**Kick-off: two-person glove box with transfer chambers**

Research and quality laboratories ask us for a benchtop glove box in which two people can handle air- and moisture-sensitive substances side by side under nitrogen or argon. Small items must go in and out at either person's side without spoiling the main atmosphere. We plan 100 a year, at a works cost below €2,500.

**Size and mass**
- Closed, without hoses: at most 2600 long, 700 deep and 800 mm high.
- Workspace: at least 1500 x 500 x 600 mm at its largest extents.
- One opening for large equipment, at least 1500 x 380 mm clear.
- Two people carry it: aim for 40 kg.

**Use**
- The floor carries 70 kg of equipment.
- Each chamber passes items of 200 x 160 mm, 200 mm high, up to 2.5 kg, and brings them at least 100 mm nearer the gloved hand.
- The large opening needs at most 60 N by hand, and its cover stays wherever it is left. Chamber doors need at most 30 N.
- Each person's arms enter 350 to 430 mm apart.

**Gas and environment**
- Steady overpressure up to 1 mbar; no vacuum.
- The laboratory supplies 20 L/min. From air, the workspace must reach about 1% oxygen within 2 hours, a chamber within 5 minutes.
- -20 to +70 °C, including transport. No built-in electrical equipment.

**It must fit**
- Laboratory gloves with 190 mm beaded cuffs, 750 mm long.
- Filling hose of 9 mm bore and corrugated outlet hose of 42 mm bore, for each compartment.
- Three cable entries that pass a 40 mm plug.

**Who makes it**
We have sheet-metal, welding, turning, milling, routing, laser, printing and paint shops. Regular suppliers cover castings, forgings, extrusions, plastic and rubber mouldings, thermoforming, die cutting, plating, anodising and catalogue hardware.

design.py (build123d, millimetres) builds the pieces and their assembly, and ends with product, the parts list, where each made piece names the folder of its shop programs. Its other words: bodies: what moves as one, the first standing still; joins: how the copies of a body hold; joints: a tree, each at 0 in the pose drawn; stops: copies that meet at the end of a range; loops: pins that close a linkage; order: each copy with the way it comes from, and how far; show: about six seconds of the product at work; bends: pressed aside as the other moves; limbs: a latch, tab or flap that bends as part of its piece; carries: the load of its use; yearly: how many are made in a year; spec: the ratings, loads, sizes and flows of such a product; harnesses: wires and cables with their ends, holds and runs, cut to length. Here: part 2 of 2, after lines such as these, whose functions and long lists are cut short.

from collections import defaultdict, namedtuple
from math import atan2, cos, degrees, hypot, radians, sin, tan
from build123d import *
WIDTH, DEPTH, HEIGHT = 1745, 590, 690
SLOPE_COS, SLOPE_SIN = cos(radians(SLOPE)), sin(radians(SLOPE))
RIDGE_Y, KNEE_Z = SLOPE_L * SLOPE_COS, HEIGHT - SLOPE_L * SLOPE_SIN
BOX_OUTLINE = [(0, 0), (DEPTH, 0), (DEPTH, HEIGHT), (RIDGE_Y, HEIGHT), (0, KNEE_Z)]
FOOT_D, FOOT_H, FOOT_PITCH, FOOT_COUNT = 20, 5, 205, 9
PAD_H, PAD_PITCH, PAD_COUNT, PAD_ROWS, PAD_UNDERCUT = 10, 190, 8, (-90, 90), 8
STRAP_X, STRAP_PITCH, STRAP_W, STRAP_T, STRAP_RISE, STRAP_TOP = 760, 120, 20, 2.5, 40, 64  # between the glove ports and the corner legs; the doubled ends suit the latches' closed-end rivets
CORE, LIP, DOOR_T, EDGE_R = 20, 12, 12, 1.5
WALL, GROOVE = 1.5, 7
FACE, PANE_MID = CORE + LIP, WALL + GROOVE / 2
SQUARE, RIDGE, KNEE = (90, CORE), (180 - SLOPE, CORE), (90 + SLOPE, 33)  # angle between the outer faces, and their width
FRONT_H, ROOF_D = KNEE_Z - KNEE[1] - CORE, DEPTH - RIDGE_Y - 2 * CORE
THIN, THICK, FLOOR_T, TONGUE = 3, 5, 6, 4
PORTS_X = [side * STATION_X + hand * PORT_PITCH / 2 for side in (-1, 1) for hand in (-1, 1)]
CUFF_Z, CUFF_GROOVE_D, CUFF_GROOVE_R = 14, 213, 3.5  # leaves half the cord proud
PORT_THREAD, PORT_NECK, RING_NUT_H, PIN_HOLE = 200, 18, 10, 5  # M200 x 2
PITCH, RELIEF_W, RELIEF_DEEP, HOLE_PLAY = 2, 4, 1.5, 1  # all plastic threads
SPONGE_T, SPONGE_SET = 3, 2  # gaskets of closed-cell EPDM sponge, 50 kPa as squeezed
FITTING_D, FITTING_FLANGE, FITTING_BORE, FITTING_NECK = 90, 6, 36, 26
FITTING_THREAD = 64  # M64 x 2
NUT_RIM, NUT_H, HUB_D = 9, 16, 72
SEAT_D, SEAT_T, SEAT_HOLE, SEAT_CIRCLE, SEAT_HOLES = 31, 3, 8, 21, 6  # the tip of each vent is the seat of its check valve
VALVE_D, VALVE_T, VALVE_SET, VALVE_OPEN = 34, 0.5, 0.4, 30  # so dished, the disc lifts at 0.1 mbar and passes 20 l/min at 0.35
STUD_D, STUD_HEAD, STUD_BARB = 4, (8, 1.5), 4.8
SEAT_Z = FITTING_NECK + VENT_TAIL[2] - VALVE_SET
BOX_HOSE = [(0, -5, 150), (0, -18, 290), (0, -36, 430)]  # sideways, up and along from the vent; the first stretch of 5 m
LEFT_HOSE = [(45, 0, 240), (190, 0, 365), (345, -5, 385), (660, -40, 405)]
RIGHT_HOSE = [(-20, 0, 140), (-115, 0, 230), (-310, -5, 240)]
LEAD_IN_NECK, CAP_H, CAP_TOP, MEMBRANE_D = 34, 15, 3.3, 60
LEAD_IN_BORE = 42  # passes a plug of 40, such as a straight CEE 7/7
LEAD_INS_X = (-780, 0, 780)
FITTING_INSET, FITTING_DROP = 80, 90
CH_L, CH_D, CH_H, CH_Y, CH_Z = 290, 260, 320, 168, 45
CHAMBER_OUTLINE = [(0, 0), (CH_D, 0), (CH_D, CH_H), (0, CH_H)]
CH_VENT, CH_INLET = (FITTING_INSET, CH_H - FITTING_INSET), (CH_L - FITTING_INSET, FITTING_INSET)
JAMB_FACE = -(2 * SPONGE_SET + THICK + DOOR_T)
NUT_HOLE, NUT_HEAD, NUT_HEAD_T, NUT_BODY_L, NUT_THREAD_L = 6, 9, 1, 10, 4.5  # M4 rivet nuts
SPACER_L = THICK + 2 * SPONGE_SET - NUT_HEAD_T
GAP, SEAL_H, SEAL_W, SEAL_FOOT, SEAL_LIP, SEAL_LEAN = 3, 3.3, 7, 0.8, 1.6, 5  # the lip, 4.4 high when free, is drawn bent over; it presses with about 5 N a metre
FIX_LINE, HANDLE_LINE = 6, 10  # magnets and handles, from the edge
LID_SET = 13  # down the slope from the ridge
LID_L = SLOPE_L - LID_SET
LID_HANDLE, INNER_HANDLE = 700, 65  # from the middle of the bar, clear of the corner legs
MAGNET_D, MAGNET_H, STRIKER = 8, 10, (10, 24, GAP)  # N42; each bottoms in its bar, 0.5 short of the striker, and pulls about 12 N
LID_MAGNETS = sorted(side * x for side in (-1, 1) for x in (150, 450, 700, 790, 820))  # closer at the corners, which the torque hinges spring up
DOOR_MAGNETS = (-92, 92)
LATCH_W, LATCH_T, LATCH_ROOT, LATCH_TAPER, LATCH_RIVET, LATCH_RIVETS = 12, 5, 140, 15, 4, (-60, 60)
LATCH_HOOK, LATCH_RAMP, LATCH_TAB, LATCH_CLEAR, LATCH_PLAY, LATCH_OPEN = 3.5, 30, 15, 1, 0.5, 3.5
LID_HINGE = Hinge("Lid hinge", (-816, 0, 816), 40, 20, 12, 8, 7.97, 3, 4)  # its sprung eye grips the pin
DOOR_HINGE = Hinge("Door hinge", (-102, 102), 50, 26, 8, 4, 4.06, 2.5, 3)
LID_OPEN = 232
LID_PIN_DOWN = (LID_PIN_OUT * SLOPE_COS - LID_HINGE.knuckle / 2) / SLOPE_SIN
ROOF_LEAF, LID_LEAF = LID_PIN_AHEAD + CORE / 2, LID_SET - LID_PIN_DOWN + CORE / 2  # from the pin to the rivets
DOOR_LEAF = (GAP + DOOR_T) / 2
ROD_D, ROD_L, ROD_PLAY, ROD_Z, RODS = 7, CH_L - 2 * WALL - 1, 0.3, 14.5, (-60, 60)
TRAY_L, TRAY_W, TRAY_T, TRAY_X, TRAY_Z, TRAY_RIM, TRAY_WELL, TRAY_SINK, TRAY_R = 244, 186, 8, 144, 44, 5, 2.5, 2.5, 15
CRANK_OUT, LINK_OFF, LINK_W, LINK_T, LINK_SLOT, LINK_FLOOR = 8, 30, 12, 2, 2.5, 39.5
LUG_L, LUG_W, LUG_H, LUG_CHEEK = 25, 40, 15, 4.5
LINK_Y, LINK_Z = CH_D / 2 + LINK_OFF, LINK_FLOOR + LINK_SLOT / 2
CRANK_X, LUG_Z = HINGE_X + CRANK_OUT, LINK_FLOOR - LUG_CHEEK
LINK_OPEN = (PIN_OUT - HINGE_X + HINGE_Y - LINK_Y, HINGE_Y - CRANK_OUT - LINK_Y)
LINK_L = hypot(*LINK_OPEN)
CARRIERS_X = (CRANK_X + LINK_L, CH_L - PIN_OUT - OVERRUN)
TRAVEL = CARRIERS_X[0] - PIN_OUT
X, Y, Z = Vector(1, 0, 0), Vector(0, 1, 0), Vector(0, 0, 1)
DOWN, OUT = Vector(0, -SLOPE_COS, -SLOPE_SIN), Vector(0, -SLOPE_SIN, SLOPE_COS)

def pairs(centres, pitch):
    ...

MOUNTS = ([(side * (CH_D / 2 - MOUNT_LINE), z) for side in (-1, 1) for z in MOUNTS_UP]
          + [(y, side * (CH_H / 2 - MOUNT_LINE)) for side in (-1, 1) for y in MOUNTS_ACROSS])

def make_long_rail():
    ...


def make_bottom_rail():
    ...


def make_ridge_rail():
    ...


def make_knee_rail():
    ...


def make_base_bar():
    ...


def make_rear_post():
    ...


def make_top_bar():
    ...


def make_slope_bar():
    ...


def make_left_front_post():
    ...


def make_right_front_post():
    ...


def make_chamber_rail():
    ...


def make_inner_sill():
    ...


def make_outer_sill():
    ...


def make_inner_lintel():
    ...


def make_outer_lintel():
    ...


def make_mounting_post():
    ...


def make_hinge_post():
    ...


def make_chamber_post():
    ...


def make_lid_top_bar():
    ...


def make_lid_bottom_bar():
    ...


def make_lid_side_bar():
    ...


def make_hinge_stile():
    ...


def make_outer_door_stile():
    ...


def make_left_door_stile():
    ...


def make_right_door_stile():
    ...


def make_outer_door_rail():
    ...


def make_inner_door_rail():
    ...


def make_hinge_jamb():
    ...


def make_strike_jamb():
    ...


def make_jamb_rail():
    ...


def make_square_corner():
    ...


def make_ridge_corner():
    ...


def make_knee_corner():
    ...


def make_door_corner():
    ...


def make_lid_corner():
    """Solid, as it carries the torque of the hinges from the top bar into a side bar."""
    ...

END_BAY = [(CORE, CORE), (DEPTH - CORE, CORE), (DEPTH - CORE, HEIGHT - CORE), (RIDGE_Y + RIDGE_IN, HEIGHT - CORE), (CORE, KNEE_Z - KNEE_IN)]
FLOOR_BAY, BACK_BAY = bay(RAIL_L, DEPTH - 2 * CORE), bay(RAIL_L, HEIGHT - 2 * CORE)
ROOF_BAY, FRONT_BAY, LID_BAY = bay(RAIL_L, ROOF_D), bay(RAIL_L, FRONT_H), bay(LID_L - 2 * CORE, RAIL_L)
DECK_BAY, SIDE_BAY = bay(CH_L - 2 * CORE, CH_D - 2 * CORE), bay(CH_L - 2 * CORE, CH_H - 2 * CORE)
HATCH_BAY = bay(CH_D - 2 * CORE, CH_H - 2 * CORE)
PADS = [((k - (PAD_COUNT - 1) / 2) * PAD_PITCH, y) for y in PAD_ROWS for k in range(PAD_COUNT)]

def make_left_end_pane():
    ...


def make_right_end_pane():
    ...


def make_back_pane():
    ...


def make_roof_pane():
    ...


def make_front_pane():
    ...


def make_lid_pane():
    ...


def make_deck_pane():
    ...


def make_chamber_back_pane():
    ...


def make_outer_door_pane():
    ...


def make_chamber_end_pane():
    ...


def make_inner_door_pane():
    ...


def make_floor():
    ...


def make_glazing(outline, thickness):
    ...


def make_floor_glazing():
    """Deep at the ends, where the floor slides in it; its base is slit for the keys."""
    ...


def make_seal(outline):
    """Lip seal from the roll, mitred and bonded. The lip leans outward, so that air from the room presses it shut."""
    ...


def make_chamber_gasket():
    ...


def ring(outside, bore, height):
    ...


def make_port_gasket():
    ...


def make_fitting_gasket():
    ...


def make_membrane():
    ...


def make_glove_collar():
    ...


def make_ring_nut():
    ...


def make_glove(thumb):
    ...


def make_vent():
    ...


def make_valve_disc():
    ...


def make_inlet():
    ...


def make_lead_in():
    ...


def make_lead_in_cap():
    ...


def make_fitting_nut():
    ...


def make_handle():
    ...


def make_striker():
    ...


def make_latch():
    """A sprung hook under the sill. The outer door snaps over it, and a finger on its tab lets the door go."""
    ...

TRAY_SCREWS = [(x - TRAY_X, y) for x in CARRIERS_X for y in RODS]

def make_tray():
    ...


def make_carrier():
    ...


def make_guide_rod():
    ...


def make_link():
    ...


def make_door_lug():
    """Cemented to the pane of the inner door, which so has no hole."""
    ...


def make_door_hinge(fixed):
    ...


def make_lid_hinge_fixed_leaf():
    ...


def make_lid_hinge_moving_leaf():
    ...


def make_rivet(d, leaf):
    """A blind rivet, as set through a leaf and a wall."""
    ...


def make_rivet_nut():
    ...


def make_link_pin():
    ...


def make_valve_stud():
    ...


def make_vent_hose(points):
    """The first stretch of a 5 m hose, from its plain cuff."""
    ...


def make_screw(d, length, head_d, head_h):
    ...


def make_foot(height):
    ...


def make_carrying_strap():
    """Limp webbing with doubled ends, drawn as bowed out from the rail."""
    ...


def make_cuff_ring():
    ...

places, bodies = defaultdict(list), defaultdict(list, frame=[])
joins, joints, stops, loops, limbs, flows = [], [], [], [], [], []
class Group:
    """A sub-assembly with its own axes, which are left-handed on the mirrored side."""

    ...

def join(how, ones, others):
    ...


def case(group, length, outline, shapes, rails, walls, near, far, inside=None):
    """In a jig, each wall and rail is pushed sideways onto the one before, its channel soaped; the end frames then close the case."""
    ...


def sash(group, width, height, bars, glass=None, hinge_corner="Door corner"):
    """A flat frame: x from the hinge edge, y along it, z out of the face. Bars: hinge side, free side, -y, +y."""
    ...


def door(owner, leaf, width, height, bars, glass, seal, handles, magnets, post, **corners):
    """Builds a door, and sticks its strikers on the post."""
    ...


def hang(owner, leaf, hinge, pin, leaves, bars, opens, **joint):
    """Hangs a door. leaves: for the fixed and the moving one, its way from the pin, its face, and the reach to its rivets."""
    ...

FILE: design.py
def hang_door(owner, leaf, bars, opens, **joint):
    pin = Vector(-DOOR_HINGE.knuckle / 2, 0, -DOOR_T - GAP / 2)
    hang(owner, leaf, DOOR_HINGE, pin, [(-Z, -X, DOOR_LEAF), (Z, -X, DOOR_LEAF)], bars, opens, **joint)


def bulkhead_set(group, piece, at, way, thickness, gasket="Fitting gasket", nut="Fitting nut", flip=1, inner=""):
    """A flanged body through the middle of a pane at 'at', its nut on the side that 'way' points to."""
    seat = Vector(at) - way * (thickness / 2 + SPONGE_SET)
    inside = {inner: group.point(at)}
    group.put([group.copy(gasket, seat + way * (SPONGE_SET - SPONGE_T) / 2, z=way)], -way, inside=inside.get("flange"))
    group.put([group.copy(piece, seat, z=way * flip)], -way, 100, inside=inside.get("flange"))
    group.put([group.copy(nut, Vector(at) + way * thickness / 2, z=way)], way, 70, inside=inside.get("nut"))
    return seat


def chamber_fittings(chamber):
    for piece, (x, z) in (("Vent", CH_VENT), ("Inlet", CH_INLET)):
        bulkhead_set(chamber, piece, (x, CH_D - PANE_MID, z), Y, THIN)
    n, tray = len(places["Tray"]) + 1, f"{chamber.name} tray"
    rods = chamber.put([chamber.copy("Guide rod", (CH_L / 2, CH_D / 2 + y, ROD_Z), z=X) for y in RODS], X)
    join("glue", rods * 2, [f"Inner sill-{n}"] * 2 + [f"Outer sill-{n}"] * 2)
    slide = chamber.sub("tray", body=tray)
    carriers = slide.put([slide.copy("Carrier", (x, CH_D / 2, 0), Y, Z) for x in CARRIERS_X])
    slide.put([slide.copy("Link", (CRANK_X + LINK_L / 2, LINK_Y, LINK_Z), X, Y, body=f"{chamber.name} link")])
    slide.put([slide.copy("Link pin", (CARRIERS_X[0], LINK_Y, LINK_FLOOR + LINK_SLOT), z=Z)])  # shut in by the tray
    slide.put([slide.copy("Tray", (TRAY_X, CH_D / 2, TRAY_Z), x=X, z=Z)])
    slide.put([slide.copy("Tray screw", (TRAY_X + x, CH_D / 2 + y, TRAY_Z + TRAY_T - TRAY_WELL - TRAY_SINK), z=Z) for x, y in TRAY_SCREWS])
    chamber.fit(slide, X, CH_L + 40)
    joints.append({"name": tray, "type": "slide", "on": "frame", "moves": tray, "at": chamber.point((CARRIERS_X[0], CH_D / 2, ROD_Z)),
                   "axis": chamber.way(-X), "range": [0, TRAVEL]})
    stops.append({"joint": tray, "at": TRAVEL, "between": [carriers[0], f"Inner sill-{n}"]})  # the shut door holds it at 0, through the link


def transfer_chamber(box, hand, side, n):
    outward = (X * side, Y, Z)
    foot = Vector(WIDTH / 2 + side * (WIDTH / 2 - PANE_MID + THICK / 2 + SPONGE_SET), CH_Y, CH_Z)
    chamber = box.sub(hand.lower(), foot, outward)
    deck = ("Deck pane", "Deck glazing")
    case(chamber, CH_L, CHAMBER_OUTLINE, [SQUARE] * 4, ["Chamber rail"] * 4, [deck, ("Chamber back pane", "Side glazing"), deck, None],
         (["Inner sill", "Mounting post", "Inner lintel", "Mounting post"], None),
         (["Outer sill", "Chamber post", "Outer lintel", "Hinge post"], ("Chamber end pane", "Hatch glazing", (PANE_MID, CH_D / 2, CH_H / 2))), chamber_fittings)

    outer = chamber.sub("outer door", (CH_L, -GAP - DOOR_T, CH_H / 2), (-X, Z, -Y), f"{chamber.name} outer door")
    door(chamber, outer, CH_L, CH_H, ["Hinge stile", "Outer door stile"] + ["Outer door rail"] * 2, ("Outer door pane", "Side glazing"),
         "Outer door seal", [(CH_L - HANDLE_LINE, 0, Y)], DOOR_MAGNETS, f"Mounting post-{2 * n}")

    latch, root = f"{chamber.name} latch", Vector(CORE / 2, CH_D / 2, 0)
    hook = chamber.put([chamber.copy("Latch", root, -Y, Z)], -Z)
    rivets = chamber.put([chamber.copy("Latch rivet", root + Vector(0, y, -LATCH_T), z=-Z) for y in LATCH_RIVETS], -Z)
    join("stake", rivets * 2, hook * 2 + [f"Inner sill-{n}"] * 2)
    limbs.append({"name": latch, "of": hook[0], "box": [[LATCH_ROOT / 2, -CORE, -CORE], [CH_D, CORE, CORE]],
                  "at": chamber.point(root - Vector(0, LATCH_ROOT, LATCH_T) / 2), "axis": X, "range": [0, LATCH_OPEN]})
    middle = Vector(0, CH_D / 2, CH_H / 2)
    nuts = chamber.put([chamber.copy("Rivet nut", middle + Vector(0, y, z), z=-X) for y, z in MOUNTS], -X)
    join("crimp", nuts, [tube for tube in (f"Mounting post-{2 * n}", f"Mounting post-{2 * n - 1}", f"Inner sill-{n}", f"Inner lintel-{n}") for _ in range(2)])
    chamber.put([chamber.copy("Chamber gasket", middle - X * SPONGE_SET / 2, Y, Z)], -X)

    # At the bench the jamb takes its screws, gasket and spacers, and the inner door is hung on it
    jamb = chamber.sub("jamb", (JAMB_FACE, CH_D, CH_H / 2), (-Y, Z, -X))
    post = sash(jamb, CH_D, CH_H, ["Hinge jamb", "Strike jamb", "Jamb rail", "Jamb rail"])
    jamb.put([jamb.copy("Chamber screw", (CH_D / 2 + x, y, WALL - DOOR_T), z=Z) for x, y in MOUNTS])
    jamb.put([jamb.copy("Chamber gasket", (CH_D / 2, 0, -DOOR_T - SPONGE_SET / 2), X, Y)], -Z)
    jamb.put([jamb.copy("Spacer", (CH_D / 2 + x, y, -DOOR_T), z=-Z) for x, y in MOUNTS], -Z)
    inner = jamb.sub("door", Z * (GAP + DOOR_T), body=f"{chamber.name} inner door")
    door(jamb, inner, CH_D, CH_H, ["Hinge stile", f"{hand} door stile"] + ["Inner door rail"] * 2, ("Inner door pane", "Inner door glazing"),
         "Inner door seal", [(CH_D - HANDLE_LINE, -INNER_HANDLE, Y)], DOOR_MAGNETS, post)
    lug = inner.put([inner.copy("Door lug", (CH_D - LINK_Y, LUG_Z - CH_H / 2, -PANE_MID - THICK / 2), x=-Z, z=Y)], -Z)
    join("glue", lug, [f"Inner door pane-{n}"])
    hang_door(jamb, inner, (f"Hinge jamb-{n}", f"Hinge stile-{2 * n}"), 90)

    # The spacers locate the jamb in the end pane and set the squeeze of both gaskets; the screws are driven with the door swung open
    box.fit(jamb, X * -side, inside=chamber.point(middle))
    box.fit(chamber, X * side)
    crank, link = (CRANK_X, LINK_Y, LUG_Z + LUG_H), f"{chamber.name} link"
    pin = [chamber.copy("Link pin", crank, z=Z, body=inner.body)]
    box.steps.append({"put": pin, "path": [Z * CH_H / 3, chamber.way(X) * CH_L / 2, -Y * CH_D]})  # dropped in by hand through the outer doorway
    join("rests", pin, lug)
    hang_door(box, outer, (f"Hinge post-{n}", f"Hinge stile-{2 * n - 1}"), 180, after={latch: LATCH_OPEN})
    joints.append({"name": link, "type": "hinge", "on": inner.body, "moves": link, "at": chamber.point(crank), "axis": Z * side,
                   "range": [0, 90 - degrees(atan2(LINK_OPEN[1], LINK_OPEN[0]))]})
    loops.append({"between": [link, f"{chamber.name} tray"], "at": chamber.point((CARRIERS_X[0], LINK_Y, LINK_Z)), "axis": Z})


def outlet(box, name, n):
    """The rim of the valve disc lifts to let gas out into the hose, and shuts against air."""
    vent, flap = [f"Vent-{n + 1}"], f"{name.lower()} valve"
    neck, seat = (Plane(places["Vent"][n]).offset(z) for z in (FITTING_NECK, SEAT_Z))
    way, root = seat.z_dir, STUD_HEAD[0] / 2 + VALVE_T
    disc = box.put([box.copy("Valve disc", seat.origin - box.origin, x=seat.x_dir, z=way)], way)
    join("snap", box.put([box.copy("Valve stud", seat.origin + way * VALVE_T - box.origin, z=way)], way), vent)
    join("press", box.put([box.copy(f"{name} vent hose", neck.origin - box.origin, Z.cross(way), Z)], way), vent)
    limbs.append({"name": flap, "of": disc[0], "box": [[root, -VALVE_D, -SEAT_T], [VALVE_D, VALVE_D, SEAT_T]],
                  "at": seat.origin + seat.x_dir * root, "axis": -seat.y_dir, "range": [0, VALVE_OPEN]})
    flows.append({"of": "nitrogen", "bar": 0.001, "in": Plane(places["Inlet"][n]).offset(FITTING_NECK + 18).origin, "out": seat.offset(18).origin,
                  "open": {flap: VALVE_OPEN}, "shut": {flap: 0}, "bore": 5})


def glove_box():
    box = Group("", "frame", Vector(-WIDTH / 2, 0, FOOT_H), (X, Y, Z))
    bars = ["Base bar", "Rear post", "Top bar", "Slope bar"]
    case(box, WIDTH, BOX_OUTLINE, [SQUARE] * 3 + [RIDGE, KNEE], ["Bottom rail"] * 2 + ["Long rail", "Ridge rail", "Knee rail"],
         [("Floor", "Floor glazing"), ("Back pane", "Back glazing"), ("Roof pane", "Roof glazing"), None, ("Front pane", "Front glazing")],
         *[(bars + [f"{hand} front post"], (f"{hand} end pane", "End glazing", X * PANE_MID)) for hand in ("Left", "Right")])
    for n, y in ((1, FACE / 2), (2, DEPTH - FACE / 2)):
        feet = [box.copy("Foot", (WIDTH / 2 + (k - FOOT_COUNT // 2) * FOOT_PITCH, y, 0), z=Z) for k in range(FOOT_COUNT)]
        join("glue", box.put(feet, -Z), [f"Bottom rail-{n}"] * FOOT_COUNT)
    for n, y, out in ((1, 0, -Y), (2, DEPTH, Y)):
        seats = [Vector(WIDTH / 2 + side * STRAP_X, y, CORE / 2) for side in (-1, 1)]
        straps = box.put([box.copy("Carrying strap", seat, x=X, z=out) for seat in seats], out)
        rivets = box.put([box.copy("Latch rivet", seat + X * s + out * 2 * STRAP_T, z=out) for s in pairs([0], STRAP_PITCH) for seat in seats], out)
        join("stake", rivets * 2, straps * 2 + [f"Bottom rail-{n}"] * 4)
    join("snap", box.put([box.copy("Floor pad", (WIDTH / 2 + x, DEPTH / 2 + y, PAD_H - FOOT_H), z=Z) for x, y in PADS], -Z), ["Floor-1"] * len(PADS))

    bulkhead_set(box, "Inlet", (PANE_MID, DEPTH - FITTING_INSET, FITTING_DROP), -X, THICK, inner="flange")
    bulkhead_set(box, "Vent", (WIDTH - PANE_MID, DEPTH - FITTING_INSET, HEIGHT - FITTING_DROP), X, THICK, inner="flange")
    for x in LEAD_INS_X:
        mouth = bulkhead_set(box, "Lead-in", (WIDTH / 2 + x, DEPTH - PANE_MID, HEIGHT - FITTING_DROP), -Y, THICK) - Y * LEAD_IN_NECK
        box.put([box.copy("Membrane", mouth, z=-Y)], -Y)
        box.put([box.copy("Lead-in cap", mouth - Y * (SPONGE_SET + CAP_TOP), z=Y)], -Y)

    ports = [bulkhead_set(box, "Glove collar", (WIDTH / 2 + x, PANE_MID, CORE + FRONT_H / 2), Y, THICK, "Port gasket", "Ring nut", -1, "nut") for x in PORTS_X]
    transfer_chamber(box, "Left", -1, 1)
    transfer_chamber(box, "Right", 1, 2)

    lid = box.sub("lid", Vector(WIDTH / 2, RIDGE_Y, HEIGHT) + DOWN * LID_SET + OUT * (GAP + DOOR_T), (DOWN, X, OUT), "lid")
    handles = [(LID_L - HANDLE_LINE, x, Y) for x in (-LID_HANDLE, 0, LID_HANDLE)]
    door(box, lid, LID_L, WIDTH, ["Lid top bar", "Lid bottom bar"] + ["Lid side bar"] * 2, ("Lid pane", "Lid glazing"),
         "Lid seal", handles, LID_MAGNETS, "Knee rail-1", hinge_corner="Lid corner")
    roof = (Vector(-SLOPE_COS, 0, -SLOPE_SIN), Vector(-SLOPE_SIN, 0, SLOPE_COS), ROOF_LEAF)
    hang(box, lid, LID_HINGE, Vector(LID_PIN_DOWN - LID_SET, 0, LID_HINGE.knuckle / 2),
         [roof, (X, Z, LID_LEAF)], ("Ridge rail-1", "Lid top bar-1"), LID_OPEN, holds_by=["Lid hinge fixed leaf-1", "Lid hinge moving leaf-1"])
    stops.append({"joint": "lid", "at": LID_OPEN, "between": ["Lid side bar-1", "Square corner-3"]})  # folded back on the roof

    for seat, hand in zip(ports, ("Left", "Right") * 2):
        box.put([box.copy(f"{hand} glove", seat, X, Z)], -Y, 500)
        box.put([box.copy("Cuff ring", seat - Y * CUFF_Z, z=Y)], -Y)
    for n, name in enumerate(("Box", "Left", "Right")):
        outlet(box, name, n)
    return box.steps


def copies(piece, part):
    return [place * part for place in places[piece]]


order = glove_box()

if __name__ == "__main__":
    assembly = Compound(children=[
        *copies("Square corner", make_square_corner()),  # Square corner
        *copies("Base bar", make_base_bar()),  # Base bar
        *copies("Rear post", make_rear_post()),  # Rear post
        *copies("Top bar", make_top_bar()),  # Top bar
        *copies("Ridge corner", make_ridge_corner()),  # Ridge corner
        *copies("Slope bar", make_slope_bar()),  # Slope bar
        *copies("Knee corner", make_knee_corner()),  # Knee corner
        *copies("Left front post", make_left_front_post()),  # Left front post
        *copies("Left end pane", make_left_end_pane()),  # Left end pane
        *copies("End glazing", make_glazing(END_BAY, THICK)),  # End glazing
        *copies("Right front post", make_right_front_post()),  # Right front post
        *copies("Right end pane", make_right_end_pane()),  # Right end pane
        *copies("Bottom rail", make_bottom_rail()),  # Bottom rail
        *copies("Long rail", make_long_rail()),  # Long rail
        *copies("Ridge rail", make_ridge_rail()),  # Ridge rail
        *copies("Knee rail", make_knee_rail()),  # Knee rail
        *copies("Floor", make_floor()),  # Floor
        *copies("Floor glazing", make_floor_glazing()),  # Floor glazing
        *copies("Back pane", make_back_pane()),  # Back pane
        *copies("Back glazing", make_glazing(BACK_BAY, THICK)),  # Back glazing
        *copies("Roof pane", make_roof_pane()),  # Roof pane
        *copies("Roof glazing", make_glazing(ROOF_BAY, THIN)),  # Roof glazing
        *copies("Front pane", make_front_pane()),  # Front pane
        *copies("Front glazing", make_glazing(FRONT_BAY, THICK)),  # Front glazing
        *copies("Foot", make_foot(FOOT_H)),  # Foot
        *copies("Carrying strap", make_carrying_strap()),  # Carrying strap
        *copies("Floor pad", make_foot(PAD_H)),  # Floor pad
        *copies("Fitting gasket", make_fitting_gasket()),  # Fitting gasket
        *copies("Inlet", make_inlet()),  # Inlet
        *copies("Fitting nut", make_fitting_nut()),  # Fitting nut
        *copies("Vent", make_vent()),  # Vent
        *copies("Valve disc", make_valve_disc()),  # Valve disc
        *copies("Valve stud", make_valve_stud()),  # Valve stud
        *copies("Lead-in", make_lead_in()),  # Lead-in
        *copies("Membrane", make_membrane()),  # Membrane
        *copies("Lead-in cap", make_lead_in_cap()),  # Lead-in cap
        *copies("Inner sill", make_inner_sill()),  # Inner sill
        *copies("Mounting post", make_mounting_post()),  # Mounting post
        *copies("Inner lintel", make_inner_lintel()),  # Inner lintel
        *copies("Outer sill", make_outer_sill()),  # Outer sill
        *copies("Chamber post", make_chamber_post()),  # Chamber post
        *copies("Outer lintel", make_outer_lintel()),  # Outer lintel
        *copies("Hinge post", make_hinge_post()),  # Hinge post
        *copies("Chamber end pane", make_chamber_end_pane()),  # Chamber end pane
        *copies("Inner door pane", make_inner_door_pane()),  # Inner door pane
        *copies("Hatch glazing", make_glazing(HATCH_BAY, THIN)),  # Hatch glazing
        *copies("Inner door glazing", make_glazing(HATCH_BAY, THICK)),  # Inner door glazing
        *copies("Chamber rail", make_chamber_rail()),  # Chamber rail
        *copies("Deck pane", make_deck_pane()),  # Deck pane
        *copies("Deck glazing", make_glazing(DECK_BAY, THIN)),  # Deck glazing
        *copies("Chamber back pane", make_chamber_back_pane()),  # Chamber back pane
        *copies("Side glazing", make_glazing(SIDE_BAY, THIN)),  # Side glazing
        *copies("Tray", make_tray()),  # Tray
        *copies("Guide rod", make_guide_rod()),  # Guide rod
        *copies("Carrier", make_carrier()),  # Carrier
        *copies("Link pin", make_link_pin()),  # Link pin
        *copies("Link", make_link()),  # Link
        *copies("Tray screw", make_screw(4, 12, 7.6, 2.2)),  # Tray screw
        *copies("Hinge stile", make_hinge_stile()),  # Hinge stile
        *copies("Door corner", make_door_corner()),  # Door corner
        *copies("Outer door stile", make_outer_door_stile()),  # Outer door stile
        *copies("Outer door rail", make_outer_door_rail()),  # Outer door rail
        *copies("Outer door pane", make_outer_door_pane()),  # Outer door pane
        *copies("Handle", make_handle()),  # Handle
        *copies("Handle screw", make_screw(4, 8, 7.6, 2.2)),  # Handle screw
        *copies("Magnet", ring(MAGNET_D, 0, MAGNET_H)),  # Magnet
        *copies("Outer door seal", make_seal(SIDE_BAY)),  # Outer door seal
        *copies("Striker", make_striker()),  # Striker
        *copies("Door hinge fixed leaf", make_door_hinge(True)),  # Door hinge fixed leaf
        *copies("Door hinge moving leaf", make_door_hinge(False)),  # Door hinge moving leaf
        *copies("Door hinge rivet", make_rivet(DOOR_HINGE.rivet, DOOR_HINGE.leaf)),  # Door hinge rivet
        *copies("Latch", make_latch()),  # Latch
        *copies("Latch rivet", make_rivet(LATCH_RIVET, LATCH_T)),  # Latch rivet
        *copies("Rivet nut", make_rivet_nut()),  # Rivet nut
        *copies("Spacer", ring(8, 4.3, SPACER_L)),  # Spacer
        *copies("Chamber gasket", make_chamber_gasket()),  # Chamber gasket
        *copies("Hinge jamb", make_hinge_jamb()),  # Hinge jamb
        *copies("Strike jamb", make_strike_jamb()),  # Strike jamb
        *copies("Jamb rail", make_jamb_rail()),  # Jamb rail
        *copies("Chamber screw", make_screw(4, 20, 7.6, 2.2)),  # Chamber screw
        *copies("Left door stile", make_left_door_stile()),  # Left door stile
        *copies("Inner door rail", make_inner_door_rail()),  # Inner door rail
        *copies("Inner door seal", make_seal(HATCH_BAY)),  # Inner door seal
        *copies("Door lug", make_door_lug()),  # Door lug
        *copies("Right door stile", make_right_door_stile()),  # Right door stile
        *copies("Lid top bar", make_lid_top_bar()),  # Lid top bar
        *copies("Lid corner", make_lid_corner()),  # Lid corner
        *copies("Lid bottom bar", make_lid_bottom_bar()),  # Lid bottom bar
        *copies("Lid side bar", make_lid_side_bar()),  # Lid side bar
        *copies("Lid pane", make_lid_pane()),  # Lid pane
        *copies("Lid glazing", make_glazing(LID_BAY, THIN)),  # Lid glazing
        *copies("Lid seal", make_seal(LID_BAY)),  # Lid seal
        *copies("Lid hinge fixed leaf", make_lid_hinge_fixed_leaf()),  # Lid hinge fixed leaf
        *copies("Lid hinge moving leaf", make_lid_hinge_moving_leaf()),  # Lid hinge moving leaf
        *copies("Lid hinge rivet", make_rivet(LID_HINGE.rivet, LID_HINGE.leaf)),  # Lid hinge rivet
        *copies("Port gasket", make_port_gasket()),  # Port gasket
        *copies("Glove collar", make_glove_collar()),  # Glove collar
        *copies("Ring nut", make_ring_nut()),  # Ring nut
        *copies("Left glove", make_glove(1)),  # Left glove
        *copies("Cuff ring", make_cuff_ring()),  # Cuff ring
        *copies("Right glove", make_glove(-1)),  # Right glove
        *copies("Box vent hose", make_vent_hose(BOX_HOSE)),  # Box vent hose
        *copies("Left vent hose", make_vent_hose(LEFT_HOSE)),  # Left vent hose
        *copies("Right vent hose", make_vent_hose(RIGHT_HOSE)),  # Right vent hose
    ])


def made(material, finish, *names, **more):
    return {name: {"folder": name.lower().replace(" ", "_").replace("-", "_"), "material": material, "finish": finish, **more} for name in names}


def bought(what, material, finish, *names, **more):
    return {name: {"bought": what, "material": material, "finish": finish, **more} for name in names}


def thread(male, d, start, end, pitch=PITCH):
    return [{"male": male, "d": d, "pitch": pitch, "from": [0, 0, start], "to": [0, 0, end]}]


def filling_hose(n, length, points):
    seat = Plane(places["Inlet"][n - 1])  # pushed over the barb; only the first stretch of its 5 m
    return {"name": f"Filling hose {n}",
            "ends": {"box": {"on": f"Inlet-{n}", "by": "fitting", "at": seat.from_local_coords((0, 0, FITTING_NECK + 6)), "out": seat.z_dir},
                     "gas": {"by": "open", "at": points[-1], "out": (Vector(points[-2]) - points[-1]).normalized()}},
            "runs": [["box", length, *points[:-1], "gas"]], "cables": [{"kind": "grey PVC hose 13x9", "d": 13, "from": "box", "to": "gas"}]}


CREAM = "#dedbd0 plastic"

product = {
    "name": "Dual glove box with transfer chambers",
    "yearly": 100,
    "pieces": {
        **made("aluminium 6063-T6", "anodised aluminium", "Bottom rail", "Long rail", "Ridge rail", "Knee rail", "Base bar", "Rear post", "Top bar", "Slope bar",
               "Left front post", "Right front post", "Chamber rail", "Inner sill", "Outer sill", "Inner lintel", "Outer lintel", "Mounting post",
               "Hinge post", "Chamber post", "Lid top bar", "Lid bottom bar", "Lid side bar", "Hinge stile", "Outer door stile",
               "Left door stile", "Right door stile", "Outer door rail", "Inner door rail", "Hinge jamb", "Strike jamb", "Jamb rail"),
        **made("PA6-GF30", "black plastic", "Square corner", "Ridge corner", "Knee corner", "Door corner"),
        **made("aluminium 6061-T6", "black anodised aluminium", "Lid corner"),
        **made("acrylic", "clear", "Left end pane", "Right end pane", "Back pane", "Roof pane", "Front pane", "Lid pane", "Deck pane",
               "Chamber back pane", "Outer door pane", "Chamber end pane", "Inner door pane", "Tray", "Door lug"),
        **made("HDPE", "#444446 plastic", "Floor"),
        **made("foam", "dark grey foam", "Chamber gasket"),
        **made("foam", "black rubber", "Port gasket"),
        **made("foam", CREAM, "Fitting gasket", "Membrane"),
        **made("silicone", "dark grey rubber", "Valve disc"),
        **made("PP", "black plastic", "Glove collar", threads=thread(True, PORT_THREAD, -RELIEF_W, RELIEF_DEEP - PORT_NECK)),
        **made("PP", "black plastic", "Ring nut", threads=thread(False, PORT_THREAD, 0, RING_NUT_H)),
        **made("PP", CREAM, "Vent", "Inlet", threads=thread(True, FITTING_THREAD, RELIEF_W, FITTING_NECK)),
        **made("PP", CREAM, "Lead-in", threads=thread(True, FITTING_THREAD, RELIEF_W, LEAD_IN_NECK)),
        **made("PP", CREAM, "Lead-in cap", threads=thread(False, FITTING_THREAD, CAP_TOP + RELIEF_W, CAP_H)),
        **made("PP", CREAM, "Fitting nut", threads=thread(False, FITTING_THREAD, 0, NUT_H)),
        **made("mild steel S235", "black paint", "Handle"),
        **made("stainless steel 430", "stainless steel", "Striker"),
        **made("stainless steel 304", "stainless steel", "Guide rod", "Link"),
        **made("acetal (POM)", "light grey plastic", "Carrier"),
        **made("acetal (POM)", "black plastic", "Latch"),
        **bought("finned EPDM U glazing channel for 3 mm, by the metre", "rubber EPDM", "grey rubber",
                 "Roof glazing", "Lid glazing", "Deck glazing", "Side glazing", "Hatch glazing"),
        **bought("finned EPDM U glazing channel for 4 mm, 12 and 21 deep, by the metre", "rubber EPDM", "grey rubber", "Floor glazing"),
        **bought("finned EPDM U glazing channel for 5 mm, by the metre", "rubber EPDM", "grey rubber",
                 "Back glazing", "End glazing", "Front glazing", "Inner door glazing"),
        **bought("self-adhesive EPDM lip seal 7 x 4.4, by the metre", "rubber EPDM", "dark grey rubber", "Lid seal", "Outer door seal", "Inner door seal"),
        **bought("nylon push-in rivet 4, grip 3.5, head 8", "PA6", "white plastic", "Valve stud"),
        **bought("dipped latex box glove, left, size 9, 750 long, beaded, for a 190 port", "rubber NR", CREAM, "Left glove"),
        **bought("dipped latex box glove, right, size 9, 750 long, beaded, for a 190 port", "rubber NR", CREAM, "Right glove"),
        **bought("corrugated polyolefin hose 50 x 42 with soft cuff, 5 m", "TPE", "#a4a5a9 plastic",
                 "Box vent hose", "Left vent hose", "Right vent hose"),  # polyethylene beyond the cuff
        **bought("torque hinge 40, unequal leaves, friction 5 N m down, 5 N m up", "stainless steel 304", "stainless steel",
                 "Lid hinge fixed leaf", "Lid hinge moving leaf"),  # three hold the lid's 11 N m on either side of upright
        **bought("butt hinge 50 x 25, die-cast", "zinc", "black paint", "Door hinge fixed leaf", "Door hinge moving leaf"),
        **bought("O-ring 195 x 5, drawn as stretched over the cuff", "rubber EPDM", "black rubber", "Cuff ring"),
        **bought("blind rivet ISO 15977 3 x 8, with its mandrel", "aluminium AlMg3.5", "black paint", "Door hinge rivet", set=True),
        **bought("blind rivet ISO 15983 4 x 8, with its mandrel", "stainless steel 304", "stainless steel", "Lid hinge rivet", set=True),
        **bought("closed-end blind rivet ISO 15973 4 x 11, with its mandrel", "aluminium AlMg3.5", "aluminium", "Latch rivet", set=True),
        **bought("blind rivet nut M4, flat head, sheet 0.5-3, steel", "zinc steel", "zinc steel", "Rivet nut",
                 threads=thread(False, 4, NUT_THREAD_L - NUT_BODY_L, -NUT_BODY_L, 0.7)),
        **bought("round spacer M4 x 8, bore 4.3, outside 8, nylon", "PA6", "white plastic", "Spacer"),
        **bought("clevis pin ISO 2341 A 5 x 16", "stainless steel 303", "stainless steel", "Link pin"),
        "Magnet": {"bought": "MAGNET 8x10"},
        **bought("tapered silicone rubber foot 20 x 5, without adhesive", "silicone", "black rubber", "Foot"),  # set in neutral silicone
        **bought("polyamide webbing handle 20 x 2.5, ends doubled, eyelets for 4 mm rivets 163 apart when flat", "PA6", "black plastic", "Carrying strap"),
        "Floor pad": {"bought": "FOOT 20x10"},  # its wide end snaps into the seat, as glue doesn't take on polyethylene
        **{name: {"bought": size, "material": "stainless steel 304", "finish": "stainless steel"} for name, size in (
            ("Handle screw", "ISO7380 M4x8"), ("Tray screw", "ISO7380 M4x12"), ("Chamber screw", "ISO7380 M4x20"))},
    },
    "bodies": bodies,
    "joins": joins,
    "joints": joints,
    "stops": stops,
    "loops": loops,
    "limbs": limbs,
    "bends": [[glove, copy] for glove, side in (("Left glove-1", "left"), ("Right glove-2", "right")) for copy in bodies[f"{side} inner door"]
              if "hinge" not in copy.lower()],  # an empty glove is limp, and the inner door brushes it aside
    "harnesses": [
        filling_hose(1, 594, [(-1020, 510, 80), (-1200, 510, 35), (-1340, 510, 10), (-1480, 510, 8)]),
        filling_hose(2, 465, [(-1095, 525, 130), (-1150, 555, 130), (-1320, 552, 130), (-1480, 550, 130)]),
        filling_hose(3, 295, [(1090, 515, 130), (1140, 545, 128), (1230, 540, 118), (1320, 530, 108)])],
    "order": order,
    "carries": [{"on": ["Floor-1"], "newtons": 785}, {"on": ["Tray-1"], "newtons": 30}, {"on": ["Tray-2"], "newtons": 30}],
    "spec": {
        "size": [None, None, 690], "grams": 40000,
        "range_c": [-20, 70], "bar": 0.001, "meets": ["N2", "Ar"], "watts": 0,
        "wetted": ["Floor-1", "Back pane-1", "Long rail-1", "Tray-1", "Inlet-1", "Vent-1", "Left glove-1", "Back glazing-1", "Lid seal-1",
                   "Knee corner-1", "Carrier-1", "Guide rod-1", "Handle-2", "Magnet-3", "Valve disc-1"],  # samples of all that lies inside
        "mates": [*[[f"Glove collar-{n}", "glove port 190"] for n in (1, 2, 3, 4)],
                  *[[f"{piece}-{n}", face] for piece, face in (("Inlet", "hose barb 9"), ("Vent", "hose spigot 42"), ("Lead-in", f"cable lead-in {LEAD_IN_BORE}")) for n in (1, 2, 3)]],
        "flows": flows,
        "work": [{"drive": f"{side} inner door", "by": "hand", "out": f"{side} tray", "travel": round(TRAVEL), "newtons": 10} for side in ("left", "right")]},
    "show": [{"move": {"right latch": LATCH_OPEN}, "seconds": 0.2}, {"move": {"right outer door": 100}, "seconds": 0.8},
             {"move": {"right outer door": 0}, "seconds": 0.8}, {"move": {"right latch": 0, "right valve": VALVE_OPEN}, "seconds": 0.2},
             {"move": {"right valve": 0, "right inner door": 90, "left inner door": 90}, "seconds": 1.2},
             {"move": {"right inner door": 0, "left inner door": 0, "left latch": LATCH_OPEN}, "seconds": 1},
             {"move": {"lid": 100, "left outer door": 100}, "seconds": 1.3}, {"move": {"lid": 0, "left outer door": 0}, "seconds": 1.1},
             {"move": {"left latch": 0}, "seconds": 0.2}],
}
